**Kick-off: six-axis palletizing robot arm with crate gripper**

Dairies want to stop lifting cheese crates by hand. We will build them a floor-standing, six-axis palletizing robot arm and its crate gripper, 1,000 a year, at a middle price for an industrial robot.

**Work**
- Rated load at the tool flange is 210 kg including the gripper. Its centre may lie 240 mm in front of the flange and 270 mm off its axis, because the same arm will also carry customers' own tools.
- Reach is 2.5 m from the upright base axis to the wrist centre.
- The base must turn more than a full circle, so that pallets can stand all round.
- The first three axes reach at least 100°/s and the last three at least 150°/s.
- Crates must be placed within 0.5 mm, time after time.
- Neither the arm nor a held crate may drop if power or air fails.

**Fits**
- The tool flange is ISO 9409-1-125-6-M10.
- The crate is open-topped plastic, 780 mm square and 170 mm high. Its outer rim projects 18 mm and is 22 mm deep, and the mouth is 684 mm square. A full crate weighs up to 100 kg.
- A separate cabinet supplies 400 V motor power and 24 V. The site has air at 6 bar.

**Site**
- The feet stand inside a 950 mm square and are bolted to the floor.
- Arm and gripper together weigh no more than 1,250 kg.
- The room is wet and hosed down daily: IP65.

**Our shop**
We are machine builders who finish our own heavy parts. We have no gear grinder, and our mills cannot take the largest pieces, which must go on the router.

The designer's answer:

**What 210 kg does at 2.5 m**

The load's centre can lie √(455² + 270²) = 529 mm from the wrist centre, since the flange stands 215 mm in front of it. That sets the static torques:

- A2, the shoulder: 210 × 9.81 × 2.68 = 5.5 kN·m from the load. The links add about 4.8 kN·m, an estimate, so 10.3 in all.
- A3, the elbow: 210 × 9.81 × 1.53 = 3.2 kN·m, plus about 0.8 for an 80 kg wrist.
- A4 and A5: 210 × 9.81 × 0.529 = 1.09 kN·m.
- A6: 210 × 9.81 × 0.27 = 0.56 kN·m.

**A shoulder that needs help**

I want one motor size for the three main axes: 30 N·m rated, 78 N·m peak. Through a 265:1 cycloidal reducer at 85% it gives 30 × 265 × 0.85 = 6,757 N·m at A2, which I rate at 6.7 kN·m. That does not hold 10.3, so the link arm needs either a motor half as large again or a counterbalance.

A counterbalance pulls on a crank 200 mm from A2. A coil spring loses. The pull should rise from 24.6 to 32.7 kN over 224 mm, which is 36 N/mm, so the spring would be strained by 900 mm in all. Its pivots come within 601 mm of each other. Oil pressing on nitrogen fits. The 56 mm bore less the 36 mm rod leaves 1,445 mm², and 226 bar on that gives 32.7 kN. With the link arm stretched out the lever is 194 mm, so the cylinder carries 6.3 kN·m and leaves the motor 4.0. Leaned fully back, the lever is 168 mm the other way, so it pulls the link arm back up from there too. When the arm reaches back over the column, the cylinder adds to the load instead. The motor then holds about 4.8 kN·m, its worst static case. The barrel's 6 mm wall sees 25 × 56 / 12 = 117 MPa at 250 bar, in S355.

**One-sided link arm, light forearm**

The link arm stands on one side, with both its reducers on one face and the motors opposite. A fork would need a second bearing in line at each joint. Each reducer's angular-contact pair already carries the joint, and the load's 135 mm offset adds only 280 N·m of tipping.

The link arm is a hollow ductile iron casting, 258 mm wide at its waist with 16 mm walls. Taken as narrow as its outer face there, 209 mm, it sees about 40 MPa when A2's 17 kN·m peak and the counterbalance's 6.3 lift together. The arm housing is A356, because its weight hangs on both A2 and A3.

**Where the wrist motors go**

Motors at the wrist would save the long shafts. But two motors 130 mm square do not fit side by side in a 198 mm nose. Moved from behind the elbow to the nose, their 23 kg would also add 23 × 9.81 × 0.88 = 200 N·m to A3. So the A4 and A5 motors sit behind the elbow, and only the smaller A6 motor, 96 mm square, sits inside the arm behind the wrist.

Each rear motor drives a shaft 716 mm long at up to 6,600 rpm. A solid 19 mm bar would whirl at about 4,500 rpm. A tube of 29.5 by 24 mm whirls at about 9,000. Its ends are pressed in and pinned.

Spur pairs of 21:62 teeth bring A4 and A5 onto the arm's axis. One tube and one hollow shaft run through the A4 reducer, and mitre gears at the wrist centre turn the corner. The wrist body is ductile iron, because its neck must be slim enough for A5 to swing 125° each way.

**Torque and speed, axis by axis**

| Axis | Static need | Rated / peak | Top speed |
|---|---|---|---|
| A1 | none, upright | 4.9 / 12 kN·m | 123°/s |
| A2 | 4.8 kN·m | 6.7 / 17 | 115°/s |
| A3 | 4.0 | 4.9 / 12 | 112°/s |
| A4 | 1.09 | 1.55 / 4.0 | 179°/s |
| A5 | 1.09 | 1.55 / 3.5 | 172°/s |
| A6 | 0.56 | 0.76 / 2.0 | 219°/s |

**A base that turns past full circle**

The A1 motor stands beside the axis and drives a 20:100 spur pair and a hollow reducer. This leaves an 88 mm way up the middle for cables. A motor on the axis would force them into an outside loop with 370° of travel.

A fixed stop would end the turn short of a full circle. Here a dog on the column pushes a slider that moves 62 mm each way before its buffer meets the end of its track. That allows ±185°.

The floor sees about 28 kN·m at worst: A2's 17, the counterbalance's 6.3, and the weight and thrust of links and load at the shoulder, 350 mm off the axis. Eight M24 anchors, 437 mm from the axis, share it at about 16 kN for the hardest loaded.

**Gears without a grinder**

Spur gears are hobbed from 16MnCr5 and case-hardened. Their seats are ground and their flanks only polished. Each pair therefore has 0.1 module of backlash to absorb quench distortion. At A1 that is 0.25 mm on a 125 mm radius. Divided by 51 and carried out to the load, it is 0.12 mm. The mitre gears are bought ground.

**Castings and plate at 1,000 a year**

The large shapes are hollow, so they are sand cast with cores, with 2° of draft on most bosses and 3 mm of stock on machined faces. The column and link arm go on the router. Brackets and flat covers are laser-cut sheet. Motors, reducers, bearings, seals, accumulators, valve and air slides are bought.

**Holding the crate**

An open crate gives suction cups nothing to hold, so two jaws reach 16 mm under the rim. Each jaw hangs on two rods, whose outer bushes lie directly above its lip, so the weight hardly tips it. The air slides only push and pull. Four pins enter the mouth with 2 mm to spare and stop the crate sliding out. The frame is welded stainless tube, and a tray under it keeps the hose loops out of the crate.

**Cables, hoses and water**

From the base to the mast the cables twist by 185° over 0.45 m, or 411° a metre. Jacketed motor cables of this size are not made for that, so their cores run loose there in a closed, screened sleeve. Above, two conduits separate motor power from signals and air. They loop behind the column, climb the link arm and cross the elbow. The connector panel, its motor socket and the cable entries have gaskets, and a hole drains the motor well.

**Assembly and service**

1. The wrist's drive is built and meshed on the bench, with its shafts.
2. The A1 reducer goes under the column, and both are bolted to the base from below.
3. The link arm, arm, wrist drive, rear motors and tilting hand follow, then the counterbalance.
4. Harnesses, oil and zero setting come next, and the gripper last.

Oil rooms have fillers and drains. Each axis has a gauge that finds its zero at a notch pin; dowels hold the gauge brackets, so a refit does not move it.

**Check against the brief**

- Load, 210 kg: static torque met on every axis, as tabled. The castings and the reducers' bearings are to be tested under it. So are full-load cycle times, because rated torque at top speed is short-time duty for these motors.
- Reach, 2.5 m: met to the centimetre. The link arm stops 5° above level, which gives 2,496 mm.
- More than a full circle: met, 370°.
- Speeds: met, 112°/s at the slowest main axis and 172°/s at the slowest wrist axis.
- 0.5 mm placing: missed, because the pins leave the crate free to slide 2 mm each way. Before release, the gripper needs air-driven pushers that hold the crate's mouth against the pins on two adjoining sides. The model has no such pushers yet. Their force, their air and their place are still to be worked out. A full crate rests on the jaw lips with 981 N, so at an assumed friction of 0.3 it takes about 290 N to slide it, and more to hold it there while the arm brakes. Whether the plastic mouth bears that without bending needs a trial. The valve's eight outlets all feed the air slides, so the pushers also need outlets of their own. The arm's own share is still to be tested. Unground gears are the weak spot, and A1's pair alone takes 0.12 mm.
- No drop: to be tested. Every motor has a spring-applied brake. The crate rests on the jaw lips, and check valves hold the air. The brakes' holding torque is not specified yet: A2's must hold 4,800 / 265 = 18 N·m at the motor, and the other axes' need the same sum before the motors are ordered.
- Flange: met, with six M10 threads on a 125 mm circle, a 10 mm pin hole and an 80 mm bore in a 160 mm flange.
- Supplies: met. The motors are wound for 400 V, the brakes and valve take 24 V, and the air slides work at 6 bar.
- Crate: met in size, with lips 16 mm under the 18 mm rim and pins 680 mm across in the 684 mm mouth. Strength is open. At rest a full crate puts 490 N on each jaw, which is designed for 900 N. Braking adds to that, and 900 N is reached at 900 / 50 − 9.81 = 8.2 m/s² upward. The arm's hardest stop must be worked out, and if it is harder, the controller must limit it or the jaws must be stiffened.
- Feet: met, 830 mm square.
- Mass: met on an estimate of 1,105 kg, which includes a crate.
- IP65: to be tested. The separate lid of the wrist's gear case adds a seam to watch.
- Price: not costed. Quotes for 1,000 a year are needed before release.

design.py (build123d, millimetres) builds the pieces and their assembly, and ends with product, the parts list, where each made piece names the folder of its shop programs. Its other words: bodies: what moves as one, the first standing still; joins: how the copies of a body hold; joints: a tree, each at 0 in the pose drawn; after: joints that move first; holds_by: the pair that keeps a setting, or hand, or load; loops: pins that close a linkage; couples: gears, screws, belts and cables; followers: pushed along until they touch; springs: their two ends; order: each copy with the way it comes from, and how far; show: about six seconds of the product at work; stands: false if it is held, hung or bolted down; mounted: what a wall, door or bench holds; comes_out: pulls right out; pushed: stays until it is moved on; yearly: how many are made in a year; spec: the ratings, loads, sizes and flows of such a product; drives: what moves each axis; tools: tool points with their payload; harnesses: wires and cables with their ends, holds and runs, cut to length; tolerances: datums, sizes and fits that matter, by piece. Part 1 of 5:

FILE: design.py
"""Six-axis heavy handling robot, 2.5 m reach, with a crate gripper."""
import math
from bisect import bisect
from collections import defaultdict
from functools import cache
from itertools import accumulate
from typing import NamedTuple

from build123d import *


# ---------------------------------------------------------------- Axes
SHOULDER_X, SHOULDER_Z = 350, 675
LINK_LENGTH = 1150
ARM_LENGTH, ARM_DROP = 1000, 41
FLANGE_X = 215
POSE = {"A1": 0, "A2": -62, "A3": 70, "A4": -6, "A5": 88, "A6": 20}  # the controller's angles
LIMITS = {"A1": (-185, 185), "A2": (-140, -5), "A3": (-120, 155), "A4": (-350, 350), "A5": (-125, 125), "A6": (-350, 350)}

# ---------------------------------------------------------------- Shop standards
STOCK = 3  # on machined faces of castings
DRAFT = 2
LEAD_IN, GROOVE_EDGE = 0.5, 0.3
SLIP, REGISTER = 0.04, 0.2  # off the diameter of a shaft, and of a large spigot
TIGHT, JOURNAL = 0.02, 0.01  # the grip of a hub, and of a bearing on its k5 journal
DOWEL_D, DOWEL_LENGTH, GAUGE_DOWEL = 10, 20, (5, 16)
SLOT_FIT, SLOT_PLAY = 0.02, 1  # the room of a dowel across and along its slot
# Screws in reducers and the counterbalance are class 12.9, the others 10.9; tapped holes get a sealing thread-locker, through bolts a nylon-insert nut.
PITCH = {3: 0.5, 4: 0.7, 5: 0.8, 6: 1, 8: 1.25, 10: 1.5, 12: 1.75, 16: 2, 20: 2.5, 24: 3}
CLEAR = {3: 3.4, 4: 4.5, 5: 5.5, 6: 6.6, 8: 9, 10: 11, 12: 13.5, 16: 17.5, 20: 22, 24: 25}
X, Y, Z = Vector(1, 0, 0), Vector(0, 1, 0), Vector(0, 0, 1)
ON_BASE = (Align.CENTER, Align.CENTER, Align.MIN)


class Holes(NamedTuple):
    """Like holes drilled into a face. tap: the thread's depth; spot: diameter and height of a spot face or counterbore above it."""
    at: Plane
    spots: list
    d: float
    depth: float
    tap: float = 0
    spot: tuple = None
    ream: bool = False
    fine: float = 0

    @property
    def pitch(self):
        return self.fine or PITCH[self.d]

    @property
    def drill(self):
        return round(self.d - self.pitch, 2) if self.tap else self.d - 0.25 if self.ream else self.d

    def places(self, lift=0):
        return [self.at.location * Pos(x, y, lift) for x, y in self.spots]


class Seat(NamedTuple):
    """A machined round floor and the wall above it. inner: the opening in the floor; cored: the bore as cast."""
    at: Plane
    d: float
    height: float = STOCK + 1
    inner: float = 0
    cored: float = 0


class Pocket(NamedTuple):
    """A milled floor whose outline runs round circles."""
    at: Plane
    circles: list
    height: float = STOCK + 1


class Slot(NamedTuple):
    """A dowel's hole, drawn out along X: it grips the dowel across, and forgives its distance from the other fits."""
    at: Plane
    depth: float
    d: float = DOWEL_D

    @property
    def circles(self):
        return [(x, y, (self.d + SLOT_FIT) / 2) for x, y in pair(SLOT_PLAY)]

    @property
    def pilot(self):
        return Holes(self.at, CENTRE, self.d - 0.5, self.depth)


class Lead(NamedTuple):
    """The 30 degree lead-in for a seal at the mouth of a bore."""
    at: Plane
    d: float
    length: float


class Vee(NamedTuple):
    """A straight 90 degree groove along X."""
    at: Plane
    length: float
    depth: float


class Gear(NamedTuple):
    module: float
    teeth: int
    start: float
    end: float

    @property
    def tip(self):
        return self.module * (self.teeth + 2)

    @property
    def backlash(self):
        return self.module * BACKLASH


class Key(NamedTuple):
    """A DIN 6885 key on the +X side of a shaft, sunk by `sunk`, with its middle at z."""
    shaft: float
    width: float
    height: float
    sunk: float
    length: float
    z: float = 0

    @property
    def floor(self):
        return self.shaft / 2 - self.sunk

    @property
    def roof(self):
        return self.floor + self.height + 0.2

    @property
    def hub(self):
        """The bore of a gear that is pressed on over this key."""
        return self.shaft - (TIGHT if self.shaft > 18 else JOURNAL)

    def at(self, z):
        return self._replace(z=z)


def face(normal, x=0, y=0, z=0):
    """A work plane through a point."""
    return Plane((x, y, z), x_dir=X if abs(normal.X) < 1e-9 else Z.cross(normal) * math.copysign(1, normal.X), z_dir=normal)


def polar(radius, angle, x=0, y=0):
    return x + radius * math.cos(math.radians(angle)), y + radius * math.sin(math.radians(angle))


def radial(angle):
    """A direction square to Y, from +X toward +Z."""
    return X.rotate(Axis.Y, -angle)


def circle_of(pcd, count, start=0):
    return [polar(pcd / 2, start + 360 * k / count) for k in range(count)]


def grid(a, b, x=0, y=0):
    return [(x + a / 2, y - b / 2), (x + a / 2, y + b / 2), (x - a / 2, y + b / 2), (x - a / 2, y - b / 2)]


def pair(a, x=0, y=0):
    return [(x - a / 2, y), (x + a / 2, y)]


def oblong(a, b, r, x=0, y=0):
    return [(*p, r) for p in dict.fromkeys(grid(a - 2 * r, b - 2 * r, x, y))]


CENTRE = [(0, 0)]


def tapped(at, spots, size, thread, **more):
    return Holes(at, spots, size, thread + 2 * PITCH[size], thread, **more)


def cleared(at, spots, size, thickness, **more):
    return Holes(at, spots, CLEAR[size], thickness + 1, **more)


def dowel_holes(at, spots, depth=DOWEL_LENGTH / 2 + 2):
    return Holes(at, spots, DOWEL_D, depth, ream=True)


def earth_hole(at, spot=16):
    """The bare seat of a protective conductor's ring."""
    return tapped(at, CENTRE, 6, 13, spot=(spot, 4))


def steps(start, *runs, inside=False, edge=LEAD_IN):
    """The (radius, z) line of a turned outside or bore from runs of (diameter, up to z), with its outer corners chamfered."""
    way, line, z = -1 if inside else 1, [], start
    for k, (d, end) in enumerate(runs):
        r = d / 2
        rises = k == 0 or way * (d - runs[k - 1][0]) > 2 * edge
        falls = k == len(runs) - 1 or way * (d - runs[k + 1][0]) > 2 * edge
        line += [(r - way * edge, z), (r, z + edge)] if rises and edge else [(r, z)]
        line += [(r, end - edge), (r - way * edge, end)] if falls and edge else [(r, end)]
        z = end
    return line


def bores(start, *runs, edge=LEAD_IN):
    return steps(start, *runs, inside=True, edge=edge)


# ---------------------------------------------------------------- Motors and reducers
class Motor(NamedTuple):
    side: float
    length: float
    pilot: float
    pcd: float
    screw: int
    key: Key  # of the shaft that plugs into the rotor
    socket: float  # depth of the rotor's bore

    @property
    def spots(self):
        return circle_of(self.pcd, 4, 45)


class Feed(NamedTuple):
    """A motor's plug and its screened cable: three phases and earth of that section, and a pair for the brake."""
    plug: str
    section: float
    amps: float
    d: float


class Reducer(NamedTuple):
    """A cycloidal unit. The case's flange stands on z = 0, its spigot is below, the carrier's face is at z = output."""
    d: float
    flange: float
    spigot: float
    below: float
    nose: float
    carrier: float
    output: float
    case_screw: int
    case_spots: list
    carrier_screw: int
    carrier_spots: list
    bore: float
    spigot_play: float = REGISTER
    carrier_play: float = REGISTER


MAIN_KEY, SHAFT_KEY, SMALL_KEY = Key(28, 8, 7, 4, 32), Key(19, 6, 6, 3.5, 22), Key(12, 4, 4, 2.5, 12)
TUBE_KEY, SLEEVE_KEY, A6_KEY = Key(25, 6, 4, 2.2, 12), Key(36, 6, 4, 2.2, 12), Key(12, 4, 4, 2.5, 28)
MAIN_MOTOR = Motor(180, 300, 114.3, 200, 12, MAIN_KEY, 45)
WRIST_MOTOR = Motor(130, 238, 110, 145, 8, SHAFT_KEY, 32)
A6_MOTOR = Motor(96, 190, 80, 100, 6, A6_KEY, 36)  # IEC 60072 flange FF100
PILOT_HEIGHT = 4
SOCKET_D = {MAIN_MOTOR: 40, WRIST_MOTOR: 26, A6_MOTOR: 20}  # of the power socket
FEEDS, RESOLVER_D = {MAIN_MOTOR: Feed("M40 6", 10, 26, 17.1), WRIST_MOTOR: Feed("M23 6", 2.5, 9.5, 10.1), A6_MOTOR: Feed("M17 6", 1, 6.2, 7.5)}, 5.5
ROTOR_THREADS = {motor: tapped(face(-Z, z=motor.socket - PILOT_HEIGHT), CENTRE, size, depth) for motor, size, depth in ((MAIN_MOTOR, 10, 20), (A6_MOTOR, 4, 12))}  # in the socket's floor
R1 = Reducer(486, 81, 410, 10, 115, 380, 135, 16, circle_of(456, 18, 10), 16, circle_of(310, 16, 11.25), 130)
# The A2 and A3 inputs plug straight into their motors, so on the motor's side these two sit closely in an H7 bore, finished true to the motor's pilot.
R2 = Reducer(380, 35, 310, 25, 108, 280, 120, 16, circle_of(346, 16, 11.25), 16, circle_of(244, 12), 46, carrier_play=SLIP)
R3 = Reducer(300, 30, 244, 40, 52, 216, 61, 12, circle_of(272, 16, 11.25), 16, circle_of(170, 10), 46, spigot_play=SLIP)
R4 = Reducer(238, 36, 190, 30, 36, 172, 65, 10, circle_of(216, 12, 15), 10, [polar(77.5, quarter + aside) for quarter in (0, 90, 180, 270) for aside in (-15, 0, 15)], 44)
A5_PCD, A6_PCD, A6_DOWEL_ANGLE = 97, 104, 105
R5 = Reducer(220, 18, 160, 46, 28, 116, -54, 8, circle_of(196, 12, 15), 8, [spot for k, spot in enumerate(circle_of(A5_PCD, 18)) if k % 9], 34)
R6 = Reducer(194, 18, 140, 22, 30, 130, 37, 8, circle_of(172, 12, 15), 10, circle_of(A6_PCD, 6, 15), 26)
# Dowels clock each output, and share the peak torque with the screws' friction. A5 is centred by its close spigot and A6 by its first dowel; A5's dowel and A6's second stand in radial slots
CARRIER_DOWELS = {"A5": circle_of(A5_PCD, 1), "A6": circle_of(A6_PCD, 2, A6_DOWEL_ANGLE)}
# A spur pair has 0.1 module of backlash. That takes 0.34 of radial error at A1 and 0.27 in the wrist, of which the quench's growth and ovality use 0.2 and 0.13, and a register 0.1.
BACKLASH, MITRE_BACKLASH = 0.05, 0.03  # in modules, off each gear's teeth; with no gear grinder, the hardened flanks are polished and not ground

# ---------------------------------------------------------------- Fittings
BUFFER_D, BUFFER_H, BUFFER_Y, OVERRUN = 40, 25, -108, 1.5  # the buffers meet OVERRUN degrees past the controller's limits
PLUG_THREAD, GAUGE_THREAD = 14, 8
HOSE_D, HOSE_PITCH, CLAMP_HEIGHT, CLAMP_WIDTH, CLAMP_SCREWS = 46, 48, 64, 34, 120
TOOL_BORE, TOOL_CLAMP_SCREWS, TOOL_CLAMP_HEIGHT = 13, 36, 28
BRANCH_BORES, BRANCH_SCREWS = [(7, 20.5), (-12, 10)], 48  # for the motor cables and the resolver cables of A4 and A5
FITTINGS = {  # sold as, finish, pitch, thread, its length, runs of the body above the seat
    "Buffer": ("polyurethane buffer 40 x 25 with M10 stud", "#e8e4dc plastic", 1.5, 10, 13, (BUFFER_D, BUFFER_H)),
    "Wrist buffer": ("polyurethane buffer 25 x 10 with M6 stud, 90 Shore A", "black plastic", 1, 6, 6, (25, 10)),
    "Oil plug": ("magnetic screw plug M14x1.5 with sealing ring, 400 bar", "zinc steel", 1.5, PLUG_THREAD, 10, (19, 4)),
    "Breather": ("membrane breather filter M8x1, IP67", "nickel", 1, 8, 5, (13, 9)),
    "Pressure gauge": ("pressure gauge 63 mm, 400 bar, rear M10x1", "white paint", 1, 10, 12, (16, 12), (60, 29), (63, 36)),
    "Fill valve": ("fill and test coupling M10x1 with rupture disc", "brass", 1, 10, 12, (19, 8), (14, 16), (22, 30)),
    "Data socket": ("M23 panel socket, 12 contacts", "nickel", 1.5, 20, 14, (28, 4), (23, 22)),
    "Tool socket": ("M12 panel socket, 8 contacts", "nickel", 1.5, 16, 14, (20, 4), (12, 16)),
    "Air inlet": ("bulkhead push-in fitting for 6 mm hose", "nickel", 1.5, 16, 14, (20, 4), (15, 18)),
    "Crate pad": ("polyurethane pad 30 x 15 with M8 stud", "#e8e4dc plastic", 1.25, 8, 80, (30, 15)),
    "Crate sensor": ("diffuse optical sensor M12x1, 1 to 50 mm, 24 V PNP", "nickel", 1, 12, 52, (17, 4), (12, 41)),
}
LOCK_NUTS = {12: (1, 17, 4), 16: (1.5, 20, 4), 20: (1.5, 24, 4)}  # pitch, across flats, height


def oil_port(at, depth, rise=8):
    return Holes(at, CENTRE, PLUG_THREAD, depth, 13, (22, rise) if rise else None, fine=1.5)


# At these angles a probe presses each gauge's sprung pin into the notch on the next link; at rest the pin stands GAUGE_GAP clear of it
MASTERING = {"A1": -20, "A2": -130, "A3": 10, "A4": 0, "A5": 0, "A6": 0}
GAUGE_REACH, GAUGE_GAP, GAUGE_STUD = {"Zero gauge": 28, "Long zero gauge": 50}, 1.5, 8
NOTCH_SHANK, NOTCH_D, NOTCH_HEAD = 8, 12, 4
NOTCH_LINE, NOTCH = steps(-6, (NOTCH_SHANK + TIGHT + JOURNAL, 0), (NOTCH_D, NOTCH_HEAD)), Vee(face(Z, z=NOTCH_HEAD), NOTCH_D + 8, 1.5)
GAUGE_RISE, LONG_GAUGE_RISE = (NOTCH_HEAD + GAUGE_GAP + reach for reach in GAUGE_REACH.values())  # from a notch pin's seat to its gauge's


def gauge_hole(at, thickness, rise=0):
    return Holes(at, CENTRE, GAUGE_THREAD, max(thickness, 14), 11, (18, rise) if rise else None)


def gauge_dowels(at, spots, depth):
    return Holes(at, spots, GAUGE_DOWEL[0], depth + 2, ream=True)


def notch_seat(normal, groove, *origin):
    return Holes(Plane(origin, groove, normal), CENTRE, NOTCH_SHANK, 7.5, spot=(NOTCH_D + 2, 4), ream=True)


def buffer_seat(radius, angle, way, x=0, z=0):
    """The seat of a buffer whose face lies on the radius at that angle and looks anticlockwise (1) or clockwise (-1)."""
    (px, pz), (nx, nz) = polar(radius, angle, x, z), polar(way, angle + 90)
    return tapped(face(Vector(nx, 0, nz), px - nx * BUFFER_H, BUFFER_Y, pz - nz * BUFFER_H), CENTRE, 10, 16)


def beside(seat, start, end, width, r):
    """The outline, seen along the joint's axis, of a block on a buffer's line, measured from its seat."""
    o, n = seat.at.origin, seat.at.z_dir
    return [(o.X + a * n.X - b * n.Z, o.Z + a * n.Z + b * n.X, r) for a, b, _ in oblong(end - start, width, r, (start + end) / 2)]


def buffer_pad(seat):
    return Pocket(face(-Y, y=BUFFER_Y + BUFFER_D / 2 + 1), beside(seat, 0, 24, 66, 11), 46)


def sector(inner, outer, start, end, r, x=0, y=0):
    """A lug between two radii whose flanks point at the axis."""
    lean = lambda radius: math.degrees(math.asin(r / radius))
    return [(*polar(radius, angle + way * lean(radius), x, y), r) for radius, angle, way in ((inner, start, 1), (outer - r, start, 1), (outer - r, end, -1), (inner, end, -1))]


# ---------------------------------------------------------------- Base frame
BASE_SIDE, FOOT_R, FOOT_SPAN, FOOT_TOP, FOOT_RELIEF = 830, 60, 255, 30, 10
FOOT_OUT = BASE_SIDE / 2 - FOOT_R
ANCHORS = [polar(math.hypot(FOOT_OUT, FOOT_SPAN), quarter + way * math.degrees(math.atan2(FOOT_SPAN, FOOT_OUT))) for quarter in (0, 90, 180, 270) for way in (-1, 1)]
COLUMN_FOOT = 351
BASE_SEAT = COLUMN_FOOT - R1.output
BASE_TOP, BASE_CEILING = BASE_SEAT + 8, 186
BASE_CONE = [(358, FOOT_TOP - 4), (236, 196), (205, 200), (203, BASE_TOP)]
BASE_ROOM = [(345, -8), (340, 24), (222, BASE_CEILING)]
FORK_WINDOW = [(176, 108, 12), (226, 108, 12), (194, 162, 12), (148, 162, 12)]
TOWER_BACK, TOWER_FRONT, TOWER_WIDTH, TOWER_TOP = -385, -324, 290, 290
STOP_X, STOP_WIDTH, STOP_TRAVEL, STOP_FLOOR, STOP_SILL = -354, 60, 62, 236, 248  # the dragged stop that lets A1 pass half a turn
CABLE_TUBE_D, CABLE_TUBE_BORE, SUMP_Z = 100, 92, BASE_SEAT - 9
PORT_Z, PORT = 102, (176, 112)  # the cables' way in
BOX_SCREWS = grid(208, 130, 0, -125)
BASE_CUTS = {
    "seat": Seat(face(Z, z=BASE_SEAT), R1.carrier, 12, 90, R1.carrier - 2 * STOCK),
    "tube": Seat(face(Z, z=BASE_CEILING - 1), CABLE_TUBE_D, 32, 92, 92),
    "sump": Seat(face(Z, z=SUMP_Z), 200, BASE_SEAT + STOCK - SUMP_Z, 92),
    "tower": Pocket(face(Z, STOP_X, 0, TOWER_TOP), oblong(84, TOWER_WIDTH + 20, 12)),
    "sill": Pocket(face(Z, STOP_X + 17, 0, STOP_SILL), oblong(66, 2 * (STOP_TRAVEL + BUFFER_H) + STOP_WIDTH, 7), TOWER_TOP - STOP_SILL),
    "track": Pocket(face(Z, STOP_X, 0, STOP_FLOOR), oblong(32, 2 * (STOP_TRAVEL + BUFFER_H) + STOP_WIDTH - 4, 11), TOWER_TOP - STOP_FLOOR),
    "cover": tapped(face(Z, STOP_X, 0, TOWER_TOP), grid(36, TOWER_WIDTH - 28), 8, 16),
    "dowels": dowel_holes(face(Z, STOP_X, 0, TOWER_TOP), circle_of(TOWER_WIDTH - 28, 2, 90), 16),
    "anchors": cleared(face(Z, z=FOOT_TOP - 2), ANCHORS, 24, FOOT_TOP, spot=(50, 4)),
    "carrier": cleared(face(-Z, z=BASE_CEILING + 1), R1.carrier_spots, R1.carrier_screw, 33, spot=(28, 4)),
    "box": tapped(face(-X, TOWER_BACK), BOX_SCREWS, 8, 16),
    "sump plug": Holes(face(-Y, 0, -207, SUMP_Z), CENTRE, 10, 110, 16, fine=1),
    "earth": earth_hole(face(-Z, -95, -70, BASE_CEILING + 1), 28),
}

# ---------------------------------------------------------------- Rotating column
A1_PINION, A1_WHEEL = Gear(2.5, 20, 0, 30), Gear(2.5, 100, 0, 24)
A1_OFFSET = A1_PINION.module * (A1_PINION.teeth + A1_WHEEL.teeth) / 2
A1_WHEEL_Z, GEAR_ROOF, DECK = 368, 412, 440
PINION_POCKET = 96  # as cored; it stays inside the register, on which the reducer's O-ring seals all round
LINK_FACE = -135  # y of the link arm's two joint faces
A2_SEAT, A2_MOTOR_Y = LINK_FACE + R2.output, 25
PIVOT_X, PIVOT_Z, PIVOT_FACE, BALANCE_Y, CRANK = -448, 606, -185, -220, 200
REAR_PIN_D, REAR_PIN_SEAT, REAR_PIN_SUNK = 50, 47, 70
FRONT_PIN_D, FRONT_PIN_SPIGOT, FRONT_PIN_LENGTH = 35, 25, 136
COLUMN_WALL = 14
# x, bottom, top, far side, near side (both toward the link arm), fullness near and far, parting
COLUMN_ROWS = [(-518, 535, 678, -28, 128, (4, 3), 0), (-440, 520, 680, -45, 128, (4, 3), 0), (-350, 455, 674, -95, 128, (4.5, 3.5), 0),
               (-245, 392, 672, -150, 130, (5, 4), 0), (-100, 368, 695, -200, 128, (5, 4), 0), (30, 366, 732, -222, 98, (5, 3.4), 0),
               (120, 366, 805, -232, 79, (6, 3), 0), (240, 374, 872, -236, 76, (6, 3), 0), (350, 412, 900, -228, 76, (6, 3), 0),
               (440, 462, 881, -206, 76, (6, 3), 0), (510, 520, 833, -172, 76, (6, 3), 0), (555, 583, 768, -125, 73, (5, 2.6), 0), (574, 650, 700, -50, 45, (3, 2.2), 0)]
SKIRT = [(245, COLUMN_FOOT - STOCK), (245, 393), (215, 404), (90, 442)]
WELL = [(86, -38, 28), (60, 85, 55), (-215, 65, 45), (-300, 10, 45), (-300, -58, 45), (-90, -58, 45)]
WELL_RAMP = [(-253, 432, 0), (-385, 510, 0), (-385, 432, 0)]  # its floor rises with the underside of the tail
COLUMN_WINDOW = [(-60, 520, 16), (20, 630, 14), (-290, 610, 14), (-190, 535, 20)]
A2_STOP_R, A2_LUG = 240, (-165, -151.5)
A2_BUFFERS = [buffer_seat(A2_STOP_R, A2_LUG[1] - LIMITS["A2"][0] + OVERRUN, -1, SHOULDER_X, SHOULDER_Z),
              buffer_seat(A2_STOP_R, A2_LUG[0] - LIMITS["A2"][1] - OVERRUN, 1, SHOULDER_X, SHOULDER_Z)]
LIFT_EYE, TAIL_PAD, TAIL_BOSS, TAIL_LUGS = (152, 845), (-432, 668), (-359, 476), [(-414, 478), (-352, 438)]
HUB_RIB = [(120, 402, 14), (235, 402, 14), (322, 428, 14), (322, 450, 14), (120, 450, 14)]  # from the skirt to under the A2 hub
A2_GAUGE_R, A2_GAUGE_ANGLE, A3_GAUGE_R, NOTCH_Y = 232, -126, 177, -129
A2_NOTCH, A3_NOTCH = radial(A2_GAUGE_ANGLE - MASTERING["A2"]) * A2_GAUGE_R, radial(MASTERING["A3"]) * A3_GAUGE_R
SKIRT_PAD, MAST_FOOT, FLANK_PAD = (-95, -246, 372), (88, 0, DECK), (-385, 86, 610)  # where the hose brackets stand
COLUMN_CUTS = {
    "foot": Seat(face(-Z, z=COLUMN_FOOT), 496, inner=390),
    "spigot": Seat(face(-Z, z=COLUMN_FOOT + R1.below + 1), R1.spigot, R1.below + 2, 380),
    "seal": Seat(face(-Z, z=GEAR_ROOF + 14), 120, 15, 104),
    "tube way": Seat(face(-Z, z=DECK + 1), CABLE_TUBE_D + 10, DECK - GEAR_ROOF - 13, CABLE_TUBE_D + 4),
    "A1 case": tapped(face(-Z, z=COLUMN_FOOT), R1.case_spots, R1.case_screw, 32),
    "deck": Pocket(face(Z, -A1_OFFSET, 0, DECK), oblong(184, 170, 18)),
    "A1 pilot": Seat(face(Z, -A1_OFFSET, 0, DECK - PILOT_HEIGHT - 2), MAIN_MOTOR.pilot, PILOT_HEIGHT + 3, PINION_POCKET - 2),
    "A1 motor": tapped(face(Z, -A1_OFFSET, 0, DECK), MAIN_MOTOR.spots, MAIN_MOTOR.screw, 20),
    "mast": tapped(face(Z, *MAST_FOOT), [(0, -30), (0, 30)], 8, 14),
    "carrier seat": Seat(face(-Y, SHOULDER_X, A2_SEAT, SHOULDER_Z), R2.carrier, 10, 206, R2.carrier - 2 * STOCK),
    "A2 pilot": Seat(face(-Y, SHOULDER_X, A2_MOTOR_Y + 4, SHOULDER_Z), MAIN_MOTOR.pilot, 14, 106),
    "motor seat": Seat(face(Y, SHOULDER_X, A2_MOTOR_Y, SHOULDER_Z), 274, inner=100),
    "A2 carrier": cleared(face(Y, SHOULDER_X, A2_MOTOR_Y, SHOULDER_Z), R2.carrier_spots, R2.carrier_screw, A2_MOTOR_Y - A2_SEAT),
    "A2 motor": tapped(face(Y, SHOULDER_X, A2_MOTOR_Y, SHOULDER_Z), MAIN_MOTOR.spots, MAIN_MOTOR.screw, 20),
    "pivot face": Seat(face(-Y, PIVOT_X, PIVOT_FACE, PIVOT_Z), 120, inner=REAR_PIN_D - 8),
    "pivot": Seat(face(-Y, PIVOT_X, PIVOT_FACE + REAR_PIN_SUNK, PIVOT_Z), REAR_PIN_SEAT, REAR_PIN_SUNK, REAR_PIN_D - 8),
    "skirt pad": Pocket(face(-Y, *SKIRT_PAD), oblong(130, 50, 12)),
    "skirt bracket": tapped(face(-Y, *SKIRT_PAD), pair(64), 8, 16),
    "flank pad": Pocket(face(Y, *FLANK_PAD), oblong(84, 60, 12), 16),
    "flank bracket": tapped(face(Y, *FLANK_PAD), pair(36), 8, 16),
    **{f"buffer pad {k}": buffer_pad(seat) for k, seat in enumerate(A2_BUFFERS)},
    **{f"buffer {k}": seat for k, seat in enumerate(A2_BUFFERS)},
    "eye": Holes(face(-Y, LIFT_EYE[0], -40, LIFT_EYE[1] + 6), CENTRE, 24, 70),
    "weep hole": Holes(face(Z, -258, -55, DECK), CENTRE, 10, 50),  # it lets wash water out of the well
    "A1 filler": oil_port(face(Z, 0, 105, DECK - 2), 30),
    "A1 drain": oil_port(face(Y, -40, 238, 374), 60),
    "A2 filler": oil_port(face(radial(75), SHOULDER_X, 2, SHOULDER_Z).offset(225), 158, 0),  # midway between two of the carrier's screws
    "A2 drain": oil_port(face(radial(-75), SHOULDER_X, 2, SHOULDER_Z).offset(244), 174, 0),  # it empties the room in front of the motor
    "notch": notch_seat(-Y, A2_NOTCH, *(Vector(SHOULDER_X, NOTCH_Y, SHOULDER_Z) + A2_NOTCH)),
    "earth": earth_hole(face(Z, 55, 85, DECK - 1)),
    "accessory": tapped(face(Y, 40, 226, 588), pair(30), 8, 26),  # clear of the window's raw edge
}

# ---------------------------------------------------------------- Link arm (x toward the elbow, z to the rear)
LINK_OUTLINE = [(0, 0, 212), (730, -2129, -2000), (LINK_LENGTH, 0, 166), (730, 2129, -2000), (200, 380, -200), (0, CRANK, 58), (-98, 236, -40)]
LINK_INNER, LINK_PARTING, LINK_OUTER, LINK_WALL, LINK_SLOPE = -139, -168, -294, 16, 11
LINK_DISC, CLEVIS_GAP, ARCH_BLEND = -186, 58, 14
LINK_ARCH = [(-330, -240, 20), (-130, -240, 20), (-28, -150, 36), (-95, -25, 165), (0, CRANK, -50), (-70, 300, 10), (-330, 300, 20)]
ELBOW_RECESS, ELBOW_FLOOR, ELBOW_LEDGE = 246, -176, -274
ELBOW_BAY = [(0, 0, 116), (-114, 30, 30), (-114, -30, 30)]  # the recess runs out toward the beam, where a finger gets at the cover's edge
A3_STOP_R, A3_LUG = 216, (160, 185)
A2_LUG_AT = polar(A2_STOP_R - 6, sum(A2_LUG) / 2)
LINK_CLAMPS = [(225, 25), (950, 15)]
KEEPER_SCREWS = [polar(radius, -35) for radius in (30, 52)]
HUB_PORTS = {"filler": (27, -76), "drain": (-135, 0)}  # with the link arm upright the drain lies under the lowest of the A2 reducer's gears
LINK_GAUGES = {"A2": polar(A2_GAUGE_R, A2_GAUGE_ANGLE), "A3": (LINK_LENGTH + A3_GAUGE_R, 0)}
LINK_CUTS = {
    "A2 face": Seat(face(Y, 0, LINK_FACE, 0), R2.d + 8, inner=300),
    "A2 spigot": Seat(face(Y, 0, LINK_FACE - R2.below - 1, 0), R2.spigot, R2.below + 2, 280, R2.spigot - 2 * STOCK),
    "A2 case": tapped(face(Y, 0, LINK_FACE, 0), R2.case_spots, R2.case_screw, 28),
    "A3 face": Seat(face(Y, LINK_LENGTH, LINK_FACE, 0), 280, inner=200),
    "A3 seat": Seat(face(Y, LINK_LENGTH, LINK_FACE - 6, 0), R3.carrier, 7, 60),
    "A3 carrier": cleared(face(-Y, LINK_LENGTH, ELBOW_FLOOR + 1, 0), R3.carrier_spots, R3.carrier_screw, 44, spot=(28, 4)),
    "ledge": Seat(face(-Y, LINK_LENGTH, ELBOW_LEDGE, 0), ELBOW_RECESS, 24, 200, ELBOW_RECESS - 2 * STOCK),
    "cover": tapped(face(-Y, LINK_LENGTH, ELBOW_LEDGE, 0), circle_of(232, 4, 45), 5, 12),
    "pin": Holes(face(-Y, 0, LINK_OUTER + 1, CRANK), CENTRE, FRONT_PIN_SPIGOT, FRONT_PIN_LENGTH + 2, ream=True),
    "pin bore": Seat(face(-Y, 0, LINK_DISC - CLEVIS_GAP + 2, CRANK), FRONT_PIN_D, LINK_DISC - CLEVIS_GAP + 2 - LINK_OUTER),
    "lug": Seat(face(Y, A2_LUG_AT[0], BUFFER_Y + BUFFER_D / 2, A2_LUG_AT[1]), 86),
    "keeper pad": Pocket(face(-Y, 0, LINK_OUTER + 1, CRANK), [(0, 0, 28), (*KEEPER_SCREWS[1], 28)]),
    "keeper": tapped(face(-Y, 0, LINK_OUTER + 1, CRANK), KEEPER_SCREWS, 8, 17),
    **{f"clamp pad {k}": Pocket(face(-Y, x, LINK_OUTER + 1, z), oblong(CLAMP_WIDTH + 10, 160, 11)) for k, (x, z) in enumerate(LINK_CLAMPS)},
    "clamps": tapped(face(-Y, 0, LINK_OUTER + 1, 0), [(x, z + side * CLAMP_SCREWS / 2) for x, z in LINK_CLAMPS for side in (-1, 1)], 8, 19),
    **{f"{axis} gauge": gauge_hole(face(-Y, x, NOTCH_Y - LONG_GAUGE_RISE, z), 42, 8) for axis, (x, z) in LINK_GAUGES.items()},
    "earth": earth_hole(face(-Y, 125, LINK_OUTER + 1, -65)),
    **{f"hub {port}": Holes(face(-Y, x, LINK_DISC + 1, z), CENTRE, PLUG_THREAD, 24, 13, (28, 4), fine=1.5) for port, (x, z) in HUB_PORTS.items()},
    "lifting eye": tapped(face(-Z, LINK_LENGTH - 25, -226, -157), CENTRE, 20, 32),
}

# ---------------------------------------------------------------- Arm housing (from A3, x toward the wrist)
WRIST_PINION_TEETH, WRIST_WHEEL_TEETH, WRIST_MODULE = 21, 62, 2
SHAFT_OFFSET = WRIST_MODULE * (WRIST_PINION_TEETH + WRIST_WHEEL_TEETH) / 2
ARM_BACK, NOSE_X, NOSE_D, NOSE_BORE, ARM_WALL = -198, -436, 242, 198, 12  # NOSE_X from the wrist centre
ARM_NOSE = ARM_LENGTH + NOSE_X
A3_FACE, A3_MOTOR_Y, A3_BOSS_D = -80, 92, 256
ARM_ROWS = [(ARM_BACK - STOCK, -212, 150, -80, 76, (8, 8), 0), (-100, -208, 160, -82, 76, (7, 6), 0), (0, -200, 166, -84, 76, (6, 5), 0),
            (150, -186, 142, -90, 76, (5, 4), 0), (245, -176, 117, -99, 81, (3.8, 3.1), 0), (370, -166, 94, -113, 103, (2.6, 2.4), 0),
            (480, -162, 83, -120, 118, (2.15, 2.1), 0), (ARM_NOSE + STOCK, -162, 80, -121, 121, (2.05, 2.05), 0)]
ARM_RIB_ROWS = [(200, -40, 108, -20, 128, (4, 2), 0), (260, -72, 102, -20, 127, (3.4, 2), 0), (360, -118, 84, -20, 124, (2.6, 2), 0), (460, -143, 70, -20, 121, (2.2, 2), 0), (545, -148, 64, -20, 112, (2, 2), 0)]
A3_BUFFERS = [buffer_seat(A3_STOP_R, A3_LUG[1] + LIMITS["A3"][1] + OVERRUN, -1), buffer_seat(A3_STOP_R, A3_LUG[0] + LIMITS["A3"][0] - OVERRUN, 1)]
LOAD_PADS, LOAD_PAD_Z, LOAD_PAD_PITCH = (-170, 212), 170, 60
# The A6 motor is plugged through a hand hole beside it, so that no cable lies inside the arm; a hood grips the two cables and shuts the hole
FEED_X, FEED_Y, FEED_HOLE, FEED_D, FEED_HEIGHT, FEED_GRIP = 401, 120, 64, 92, 48, 10
A6_SOCKET_Y, A6_SOCKET_PITCH = 92, 28
REAR_CLAMP = Plane((-150, 77, 90), x_dir=(1, 0, -1), z_dir=Y)
REAR_MOTORS = [face(-X, ARM_BACK, 0, side * SHAFT_OFFSET - ARM_DROP) for side in (1, -1)]
ARM_CUTS = {
    "A3 face": Seat(face(-Y, y=A3_FACE), R3.d + 18, inner=230),
    "A3 spigot": Seat(face(-Y, y=A3_FACE + R3.below + 1), R3.spigot, R3.below + 2, 220, R3.spigot - 2 * STOCK),
    "seal": Seat(face(-Y, y=-27), 52, 8),
    "input": Seat(face(-Y, y=-19), 42, 8),
    "A3 case": tapped(face(-Y, y=A3_FACE), R3.case_spots, R3.case_screw, 28),
    "motor seat": Seat(face(Y, y=A3_MOTOR_Y), 262, inner=100),
    "A3 pilot": Seat(face(Y, y=A3_MOTOR_Y - 32), MAIN_MOTOR.pilot, 33, 106, 106),
    "A3 motor": tapped(face(Y, y=A3_MOTOR_Y), MAIN_MOTOR.spots, MAIN_MOTOR.screw, 21),
    "hood face": Seat(face(Y, FEED_X, FEED_Y, -ARM_DROP), FEED_D + 8, inner=FEED_HOLE - 10),
    "hand hole": Seat(face(Y, FEED_X, FEED_Y - 24, -ARM_DROP), FEED_HOLE, 25, FEED_HOLE - 2 * STOCK, FEED_HOLE - 2 * STOCK),
    "hood": tapped(face(Y, FEED_X, FEED_Y, -ARM_DROP), circle_of(FEED_D - 11, 4, 45), 4, 10),
    "clamp pad": Pocket(REAR_CLAMP, oblong(76, 44, 11), 20),
    "clamp": tapped(REAR_CLAMP, pair(BRANCH_SCREWS), 6, 12),
    "back": Pocket(face(-X, ARM_BACK, 0, -22), oblong(180, 410, 12)),
    **{f"rear pilot {k}": Seat(at.offset(-25), WRIST_MOTOR.pilot, 26, 102, 102) for k, at in enumerate(REAR_MOTORS)},
    **{f"rear motor {k}": tapped(at, WRIST_MOTOR.spots, WRIST_MOTOR.screw, 17) for k, at in enumerate(REAR_MOTORS)},
    "nose": Seat(face(X, ARM_NOSE, 0, -ARM_DROP), NOSE_D + 12, inner=180),
    "nose bore": Seat(face(X, ARM_NOSE - 38, 0, -ARM_DROP), NOSE_BORE, 39, NOSE_BORE - 2 * STOCK, NOSE_BORE - 2 * STOCK),
    "wrist": tapped(face(X, ARM_NOSE, 0, -ARM_DROP), [p for k, p in enumerate(R4.case_spots) if k % 3 != 1], R4.case_screw, 29),
    "wrist dowel": dowel_holes(face(X, ARM_NOSE, 0, -ARM_DROP), [polar(110, 30)]),  # it clocks the wrist, so that each pinion stands in line with its motor
    **{f"load pad {k}": Pocket(face(Z, x, 0, LOAD_PAD_Z), oblong(64, 120, 12)) for k, x in enumerate(LOAD_PADS)},
    **{f"load {k}": tapped(face(Z, x, 0, LOAD_PAD_Z), [(0, side * LOAD_PAD_PITCH / 2) for side in (-1, 1)], 12, (15, 22)[k]) for k, x in enumerate(LOAD_PADS)},
    **{f"buffer pad {k}": buffer_pad(seat) for k, seat in enumerate(A3_BUFFERS)},
    **{f"buffer {k}": seat for k, seat in enumerate(A3_BUFFERS)},
    "filler": oil_port(face(Z, 0, -36, 157), 46, 12),  # both ports are sunk into the curved skin, so that the sealing rings bear all round
    "drain": oil_port(face(-Z, 70, -36, -215), 132),
    "notch": notch_seat(-Y, A3_NOTCH, *(Y * NOTCH_Y + A3_NOTCH)),
}

# ---------------------------------------------------------------- Wrist (from the wrist centre)
# Its gears run in food-grade oil; as A4 and A5 turn a plug up or down, it fills or drains.
# Motors and reducers bring their O-rings; the motor plate and the gear cover lie on anaerobic flange sealant
PLATE_THICK, PLATE_SPIGOT = 25, 5
PLATE_FRONT = NOSE_X + PLATE_THICK
BODY_FACE = -243
A4_FACE = BODY_FACE - R4.output
GEAR_FLOOR = -362
A5_WHEEL_X, A4_WHEEL_X, WHEEL_LENGTH = PLATE_FRONT, -387, 21
WRIST_WHEEL = Gear(WRIST_MODULE, WRIST_WHEEL_TEETH, 5, WHEEL_LENGTH)
BEARINGS = {"6001": (12, 28, 8), "6002": (15, 32, 9), "6004": (20, 42, 12), "6005": (25, 47, 12), "6909": (45, 68, 12)}
FLOATING = "6004"  # the pinions' rear bearing, whose outer ring slides in the motor plate
SIDES = (1, -1)
# The A4 and A6 gauges stand in dowelled holders that reach over their reducers: the middle of the pad, the notch pin's seat, and the length of the foot
HOLDERS = {"A4": ((-334, 117), (-236, 94), 48), "A6": ((149, 95), (204, 79), 24)}
HOLDER_WIDTH, HOLDER_EDGE, HOLDER_BAR, HOLDER_NOSE = 28, 6, 7, 8
A5_NOTCH = (-122, 43)


def holder_spots(axis):
    """Two screws on one diagonal of the foot, two dowels on the other."""
    corners = grid(HOLDERS[axis][2] - 2 * HOLDER_EDGE, HOLDER_WIDTH - 2 * HOLDER_EDGE)
    return corners[::2], corners[1::2]


def holder_pad(axis):
    (middle, _, foot), (screws, pins) = HOLDERS[axis], holder_spots(axis)
    at = face(Y, *middle)
    return {"holder pad": Pocket(at, oblong(foot + 20, 70, 11), 5), "holder": tapped(at, screws, 5, 15), "holder dowels": gauge_dowels(at, pins, GAUGE_DOWEL[1] / 2)}


def holder_sizes(axis):
    """Its corners, from the middle of the pad, and what is cut from that block."""
    ((x, y), (notch_x, notch_y), foot), (screws, pins) = HOLDERS[axis], holder_spots(axis)
    reach, height = notch_x - x, notch_y + GAUGE_RISE - y
    diagonal = Plane(pins[1], Vector(pins[1]), -Z)
    return [(-foot / 2, -HOLDER_WIDTH / 2, 0), (reach + HOLDER_NOSE, HOLDER_WIDTH / 2, height)], {
        "step": Pocket(face(-Z, (foot + reach) / 2 + 6, 0, height - HOLDER_BAR), oblong(reach + 12, HOLDER_WIDTH + 24, 11), height - HOLDER_BAR),
        "screws": cleared(face(Z, z=height), screws, 5, height), "dowel": gauge_dowels(face(Z, z=height), pins[:1], height),
        "dowel slot": Slot(diagonal, GAUGE_DOWEL[1] / 2 + 0.5, GAUGE_DOWEL[0]),
        "gauge": Holes(face(Z, reach, 0, height), CENTRE, GAUGE_THREAD, HOLDER_BAR + 4, HOLDER_BAR + 3)}


HOUSING_CUTS = {
    "front": Seat(face(X, A4_FACE), NOSE_D + 12, inner=170),
    "spigot": Seat(face(X, A4_FACE - R4.below - 1), R4.spigot, R4.below + 2, 160, R4.spigot - 2 * STOCK),
    "screws": cleared(face(X, A4_FACE), R4.case_spots, R4.case_screw, A4_FACE - PLATE_FRONT + STOCK),
    "back": Seat(face(-X, PLATE_FRONT), NOSE_D + 12, inner=130),
    **{f"pinion {k}": Seat(face(-X, GEAR_FLOOR, 0, side * SHAFT_OFFSET), 51, GEAR_FLOOR - PLATE_FRONT) for k, side in enumerate(SIDES)},
    **{f"bearing {k}": Seat(face(-X, GEAR_FLOOR + 9, 0, side * SHAFT_OFFSET), 32, 9) for k, side in enumerate(SIDES)},
    **{f"relief {k}": Seat(face(-X, GEAR_FLOOR + 11, 0, side * SHAFT_OFFSET), 27, 2) for k, side in enumerate(SIDES)},
    "filler": oil_port(face(Y, -385, 117, 0), 50),
    "drain": oil_port(face(Vector(0, *polar(1, -60)), -385, *polar(117, -60)), 50),
    "dowels": dowel_holes(face(-X, PLATE_FRONT), pair(196)),
    **holder_pad("A4"),
}
PLATE_OUTSIDE = steps(-PLATE_SPIGOT, (NOSE_BORE - REGISTER, 0), (NOSE_D, PLATE_THICK))
PLATE_INSIDE = bores(-PLATE_SPIGOT, (A6_MOTOR.pilot, 0), (40, PLATE_THICK - 12), (47, PLATE_THICK))
PLATE_CUTS = {
    **{f"bearing {k}": Seat(face(Z, 0, side * SHAFT_OFFSET, PLATE_THICK - 12), 42, 12) for k, side in enumerate(SIDES)},
    **{f"seal {k}": Seat(face(Z, 0, side * SHAFT_OFFSET, PLATE_THICK - 18), 30, 6) for k, side in enumerate(SIDES)},
    "shafts": Holes(face(Z, z=PLATE_THICK - 18), [(0, side * SHAFT_OFFSET) for side in SIDES], 22, 13),
    "through": cleared(face(Z, z=PLATE_THICK), ARM_CUTS["wrist"].spots, R4.case_screw, PLATE_THICK),
    "wrist": tapped(face(Z, z=PLATE_THICK), R4.case_spots[1::3], R4.case_screw, PLATE_THICK + 4),
    "motor": tapped(face(-Z, z=-PLATE_SPIGOT), A6_MOTOR.spots, A6_MOTOR.screw, 14),
    "dowel": dowel_holes(face(Z, z=PLATE_THICK), HOUSING_CUTS["dowels"].spots[:1]),
    "dowel slot": Slot(face(Z, *HOUSING_CUTS["dowels"].spots[1], PLATE_THICK), DOWEL_LENGTH / 2 + 1),
    "arm dowel": dowel_holes(face(-Z), [(x, -y) for x, y in ARM_CUTS["wrist dowel"].spots]),
}
HEAD_R, HEAD_HALF, BODY_FLANGE, BODY_FLANGE_D = 58, 46, 22, 196
NECK_ROWS = [(-228, -64, 64, -64, 64, 2.1, 0), (-200, -58, 58, -60, 60, 2.3, 0), (-160, -49, 49, -52, 52, 2.8, 0), (-118, -44, 44, -47, 47, 3.5, 0), (-20, -43, 43, -45, 45, 4, 0)]
TUBE_BEARING_X = -66
NECK_BUFFER_X, NECK_BUFFER_Z = -148, 46  # the A5 buffers stand where the cone of the swing housing comes down flat on the neck
SEAL_FACE, A5_SEAL = -55, (50, 68, 8)  # the lip seal stands outside the fork's bearing
CAP_X, CAP_D, CAP_THICK = 44, 47, 7  # the head is bored through for the press ram and the A6 shaft, and capped
BODY_CUTS = {
    "rim": Seat(face(-X, BODY_FACE - 5), BODY_FLANGE_D + 10, inner=150),
    "seat": Seat(face(-X, BODY_FACE), R4.carrier, 6, 60),
    "tube bearing": Seat(face(-X, TUBE_BEARING_X), 47, 24),
    "hub": Seat(face(-X, -26), 41, -26 - TUBE_BEARING_X),
    **{f"screw seats {k}": Pocket(Plane(X * (BODY_FACE + BODY_FLANGE + 11) + way * 65, X, way), oblong(22, 84, 11), 34) for k, way in enumerate((Y, Z, -Y, -Z))},
    "screws": cleared(face(X, BODY_FACE + BODY_FLANGE), R4.carrier_spots, R4.carrier_screw, BODY_FLANGE),
    "A5 face": Seat(face(Y, y=HEAD_HALF), 2 * HEAD_R + 8, inner=66),
    "A5 bore": Seat(face(Y, y=HEAD_HALF - 10), 78, 11, 70, 72),
    "A5 carrier": tapped(face(Y, y=HEAD_HALF), R5.carrier_spots, R5.carrier_screw, 16),
    "dowel slot": Slot(face(Y, A5_PCD / 2, HEAD_HALF), DOWEL_LENGTH / 2 + 1),
    "bearing face": Seat(face(-Y, y=SEAL_FACE), 2 * HEAD_R + 8, inner=50),
    "bearing": Seat(face(-Y, y=12 - HEAD_HALF), A5_SEAL[1], 13 - HEAD_HALF - SEAL_FACE, 56, 60),
    "seal lead-in": Lead(face(-Y, y=SEAL_FACE), A5_SEAL[1], 1),
    "cap": Seat(face(X, CAP_X), CAP_D, HEAD_R + 1 - CAP_X),
    "ram way": Seat(face(X, CAP_X - 14), CAP_D - 3, 14),
    "notch": notch_seat(Y, X, *A5_NOTCH),
    "A4 notch": notch_seat(Y, X, *HOLDERS["A4"][1]),
    **{f"buffer {k}": tapped(face(Z * side, NECK_BUFFER_X, 0, side * NECK_BUFFER_Z), CENTRE, 6, 8, spot=(28, 8)) for k, side in enumerate(SIDES)},
}
TRANSFER, IDLER, TRANSFER_HUB = Gear(2, 25, 7, 21), Gear(2, 24, 0, 18), (18, 30)  # 15 m/s at the pitch line, like the pinions
IDLER_X = TRANSFER.module * (TRANSFER.teeth + IDLER.teeth) / 2
LAY_X, NEAR_CHEEK = 2 * IDLER_X, SEAL_FACE - 3
FORK_HALF, A5_FACE, GEAR_WELL, COVER_FACE, A6_FACE = 50, HEAD_HALF - R5.output, -90, -126, 162
CARTRIDGE_D, CARTRIDGE_FLANGE, CARTRIDGE_SPOTS = 50, 8, circle_of(66, 4, 45)
OVAL = [(0, 0, 76), (LAY_X, 0, 67)]
OVAL_ROOM = [(0, 0, 56), (LAY_X, 0, 53.5)]
OVAL_PLACES = [(66, angle, 0) for angle in (90, 150, 210, 270)] + [(60, angle, LAY_X) for angle in (-90, -30, 30, 90)]
OVAL_SCREWS = [polar(*place) for place in OVAL_PLACES]
SWING_CUTS = {
    "A5 face": Seat(face(Y, y=A5_FACE), R5.d + 8, inner=150),
    "A5 bore": Seat(face(Y, y=FORK_HALF - 2), R5.spigot, A5_FACE - FORK_HALF + 3, R5.spigot - 2 * STOCK, R5.spigot - 2 * STOCK),
    "A5 case": tapped(face(Y, y=A5_FACE), R5.case_spots, R5.case_screw, 23),
    "cover face": Pocket(face(-Y, y=COVER_FACE), [(x, y, r + 6) for x, y, r in OVAL]),
    **{f"flange {k}": Seat(face(-Y, x, GEAR_WELL, 0), 86, inner=40) for k, x in enumerate((0, LAY_X))},
    **{f"cartridge {k}": Seat(face(-Y, x, -28, 0), CARTRIDGE_D, 62, 44, 44) for k, x in enumerate((0, LAY_X))},
    **{f"O-ring lead-in {k}": Lead(face(-Y, x, GEAR_WELL, 0), CARTRIDGE_D, 1.5) for k, x in enumerate((0, LAY_X))},
    **{f"cartridge screws {k}": tapped(face(-Y, x, GEAR_WELL, 0), CARTRIDGE_SPOTS, 5, 13) for k, x in enumerate((0, LAY_X))},
    "cover": tapped(face(-Y, y=COVER_FACE), OVAL_SCREWS, 5, 13),
    "A6 face": Seat(face(X, A6_FACE), R6.d + 8, inner=130),
    "A6 spigot": Seat(face(X, A6_FACE - R6.below - 1), R6.spigot, R6.below + 2, 50, R6.spigot - 2 * STOCK),
    "A6 case": tapped(face(X, A6_FACE), R6.case_spots, R6.case_screw, 19),
    "filler": oil_port(face(Z, 118, 0, 52), 30, 30),
    "drain": oil_port(face(Z, IDLER_X, -106, 69), 20),
    "idler": Holes(face(-Y, IDLER_X, GEAR_WELL, 0), CENTRE, 12, 24, spot=(18, 4), ream=True),
    "A5 gauge": gauge_hole(face(Y, *A5_NOTCH).offset(GAUGE_RISE), 28, 4),
    **holder_pad("A6"),
}
COVER_HEIGHT, DOME_HEIGHT = 22, 42
DOME_CLAMP = Plane((0, 0, DOME_HEIGHT - 2), x_dir=-Y, z_dir=Z)
GEAR_COVER_CUTS = {
    "face": Pocket(face(-Z), [(x, y, r + 6) for x, y, r in OVAL]),
    **{f"notch {k}": Pocket(face(Z, z=9), [(*polar(r + out, angle, x), 5) for out in (0, 12)], 14) for k, (r, angle, x) in enumerate(OVAL_PLACES)},
    "screws": cleared(face(Z, z=9), OVAL_SCREWS, 5, 9),
}
DOME_CUTS = {
    "face": Seat(face(-Z), R5.d + 8, inner=150),
    "pilot": Seat(face(-Z, z=12), R5.spigot, 13, 150, R5.spigot - 2 * STOCK),
    "screws": cleared(face(Z, z=11), R5.case_spots, R5.case_screw, 11 + STOCK, spot=(15, 26)),
    "filler": oil_port(face(Z, 0, -52, DOME_HEIGHT - 5), 18),
    "clamp pad": Seat(DOME_CLAMP, 104),
    "clamp": tapped(DOME_CLAMP, pair(TOOL_CLAMP_SCREWS), 6, 10),
}
# Tool flange: ISO 9409-1-125-6-M10
FLANGE_THICK = FLANGE_X - A6_FACE - R6.output
FLANGE_D, FLANGE_BORE, TOOL_SPOTS, TOOL_PIN = 160, 80, circle_of(125, 6), [polar(62.5, 30)]
FLANGE_OUTSIDE, FLANGE_INSIDE = steps(-4, (FLANGE_D, FLANGE_THICK), edge=1), bores(-4, (R6.carrier, 0), (FLANGE_BORE, FLANGE_THICK))
FLANGE_CUTS = {
    "carrier": cleared(face(Z, z=FLANGE_THICK - 10.5), R6.carrier_spots, R6.carrier_screw, 6, spot=(17, 10.5)),
    "tool": tapped(face(Z, z=FLANGE_THICK), TOOL_SPOTS, 10, 23),
    "pin": Holes(face(Z, z=FLANGE_THICK), TOOL_PIN, 10, 11, ream=True),
    "dowel": dowel_holes(face(Z, z=FLANGE_THICK), CARRIER_DOWELS["A6"][:1], FLANGE_THICK + 2),
    "dowel slot": Slot(Plane((*CARRIER_DOWELS["A6"][1], FLANGE_THICK), Vector(*polar(1, A6_DOWEL_ANGLE)), Z), FLANGE_THICK + 1),
    "notch": notch_seat(-Y, Z, 0, -HOLDERS["A6"][1][1], HOLDERS["A6"][1][0] - A6_FACE - R6.output),
}

# ---------------------------------------------------------------- Shafts and gears
class Mitre(NamedTuple):
    module: float
    teeth: int
    width: float
    hub: float
    back: float  # from the apex
    key: Key

BIG_MITRE, SMALL_MITRE = Mitre(2, 32, 11, 38, -TUBE_BEARING_X, TUBE_KEY), Mitre(2, 20, 9, 22, 32, SMALL_KEY)
RATIOS = {"A1": 51, "A2": 265, "A3": 250, "A4": 75, "A5": 78, "A6": 160}  # of the reducers alone
A1_PINION_Z, WHEEL_SPIGOT = A1_WHEEL_Z - 3, 120
A1_SHOULDER = DECK - PILOT_HEIGHT - A1_PINION_Z
A1_PINION_RUNS = [(A1_PINION.tip, A1_PINION.end), (38, A1_SHOULDER), (MAIN_KEY.shaft - TIGHT, A1_SHOULDER + MAIN_MOTOR.socket - 2)]
A1_PINION_HOLE = cleared(face(-Z), CENTRE, ROTOR_THREADS[MAIN_MOTOR].d, A1_PINION_RUNS[-1][1])
A1_PINION_KEY = MAIN_KEY.at(A1_SHOULDER + 22)
A1_WHEEL_HOLES = cleared(face(Z, z=A1_WHEEL.end), circle_of(142, 6), 8, A1_WHEEL.end)
PINION_END, COUPLING_D, COUPLING_LENGTH = -96, 31, 60
PINION_KEY = SHAFT_KEY.at(PINION_END + 15)
WRIST_PINIONS = {axis: Gear(WRIST_MODULE, WRIST_PINION_TEETH, x - PLATE_FRONT + WRIST_WHEEL.start - 1, x - PLATE_FRONT + WHEEL_LENGTH + 1) for axis, x in (("A4", A4_WHEEL_X), ("A5", A5_WHEEL_X))}
WRIST_WHEELS = {"A4": ((50, 50), SLEEVE_KEY), "A5": ((33, 46), TUBE_KEY)}  # the land that bears on an inner ring and the hub behind it; key
SET_SCREW = Holes(face(-Y, 0, -COUPLING_D / 2, COUPLING_LENGTH / 2), [(0, -15), (0, 15)], 6, 14, 10)
SHAFT_START = ARM_BACK + PILOT_HEIGHT - WRIST_MOTOR.socket + 2
SHAFT_LENGTH = ARM_LENGTH + PLATE_FRONT + PINION_END - SHAFT_START - 1
# A connecting shaft is a tube, ground true to its two seats, with ground ends pressed in and pinned. It whirls above 9000 rpm, and runs at 6600 at most.
SHAFT_D, SHAFT_BORE, STUB_SEAT, STUB_LENGTH, STUB_OUT, STUB_KEY = 29.5, 24, 25, 76, 38, SHAFT_KEY.at(15)
SHAFT_TUBE, STUB_D, STUB_IN, SPRING_PIN = SHAFT_LENGTH - 2 * STUB_OUT, SHAFT_KEY.shaft - TIGHT, STUB_LENGTH - STUB_OUT, (3, 5, 28)
STUB_RUNS = [(STUB_D, STUB_OUT - 4), (SHAFT_D, STUB_OUT), (STUB_SEAT + 2 * TIGHT, STUB_LENGTH)]
STUB_SEATS = [Holes(at, CENTRE, STUB_SEAT, STUB_IN + 2, ream=True) for at in (face(-Z), face(Z, z=SHAFT_TUBE))]
SHAFT_PINS = Holes(face(X, SHAFT_D / 2), [(0, STUB_IN / 2), (0, SHAFT_TUBE - STUB_IN / 2)], SPRING_PIN[1], SHAFT_D + 1)
STUB_PIN = SHAFT_PINS._replace(spots=[(0, STUB_OUT + STUB_IN / 2)])
TUBE_START, TUBE_END, TUBE_BORE, NEEDLE = PLATE_FRONT - BEARINGS["6005"][2], -34, 17, (12, 18, 12)
TUBE_LENGTH = TUBE_END - TUBE_START
TUBE_RUNS = [(TUBE_KEY.shaft + JOURNAL, TUBE_LENGTH - NEEDLE[2] - 2), (TUBE_KEY.shaft - 2 * SLIP, TUBE_LENGTH)]  # the gear grips behind the needle bearing, not over it
TUBE_KEYS = [TUBE_KEY.at(z) for z in (A5_WHEEL_X + 12 - TUBE_START, TUBE_RUNS[0][1] - 9)]
NEEDLE_GRIP = 2 * TIGHT  # in a thin wall, a drawn cup takes a seat that is reamed R6
NEEDLE_SEAT = Holes(face(Z, z=TUBE_LENGTH), CENTRE, NEEDLE[1], NEEDLE[2] + 1, ream=True)
SHIM, TIE_ROD, TIE_WASHER, TIE_OUT, A6_BORE = (5, 10, 1), (ROTOR_THREADS[A6_MOTOR].d, 475), (4.3, 9, 0.8), 8, 4.5
A6_START, MITRE_FRONT = NOSE_X - PLATE_SPIGOT + PILOT_HEIGHT - A6_MOTOR.socket + SHIM[2], 16
A6_LENGTH = -MITRE_FRONT - A6_START
# The A6 shaft takes its gear on the bench, flush with its end. Ground h6 behind the gear, it slips through the needle bearing into the motor, onto a shim that sets the mesh.
# It is hollow: a tie rod from the rotor draws it onto the shim with 3 kN, so that the motor's fixed bearing locates the gear both ways.
A6_RUNS = [(A6_KEY.shaft - JOURNAL, -SMALL_MITRE.back - A6_START), (SMALL_KEY.shaft + JOURNAL, A6_LENGTH)]
A6_KEYS = [A6_KEY.at(17), SMALL_KEY.at(A6_LENGTH - 8)]
CARTRIDGE_TOP = CARTRIDGE_FLANGE - GEAR_WELL
# The A5 reducer alone locates the fork. The 6909 floats: its inner ring slides on a g6 journal, and stands FORK_FLOAT clear of the shoulder.
FORK_FLOAT, CARTRIDGE_RING, CARTRIDGE_GROOVE = 0.5, (45, 2.5), (46, 80, 83.3)  # the O-ring is squeezed by 20%, and fills three quarters of its groove
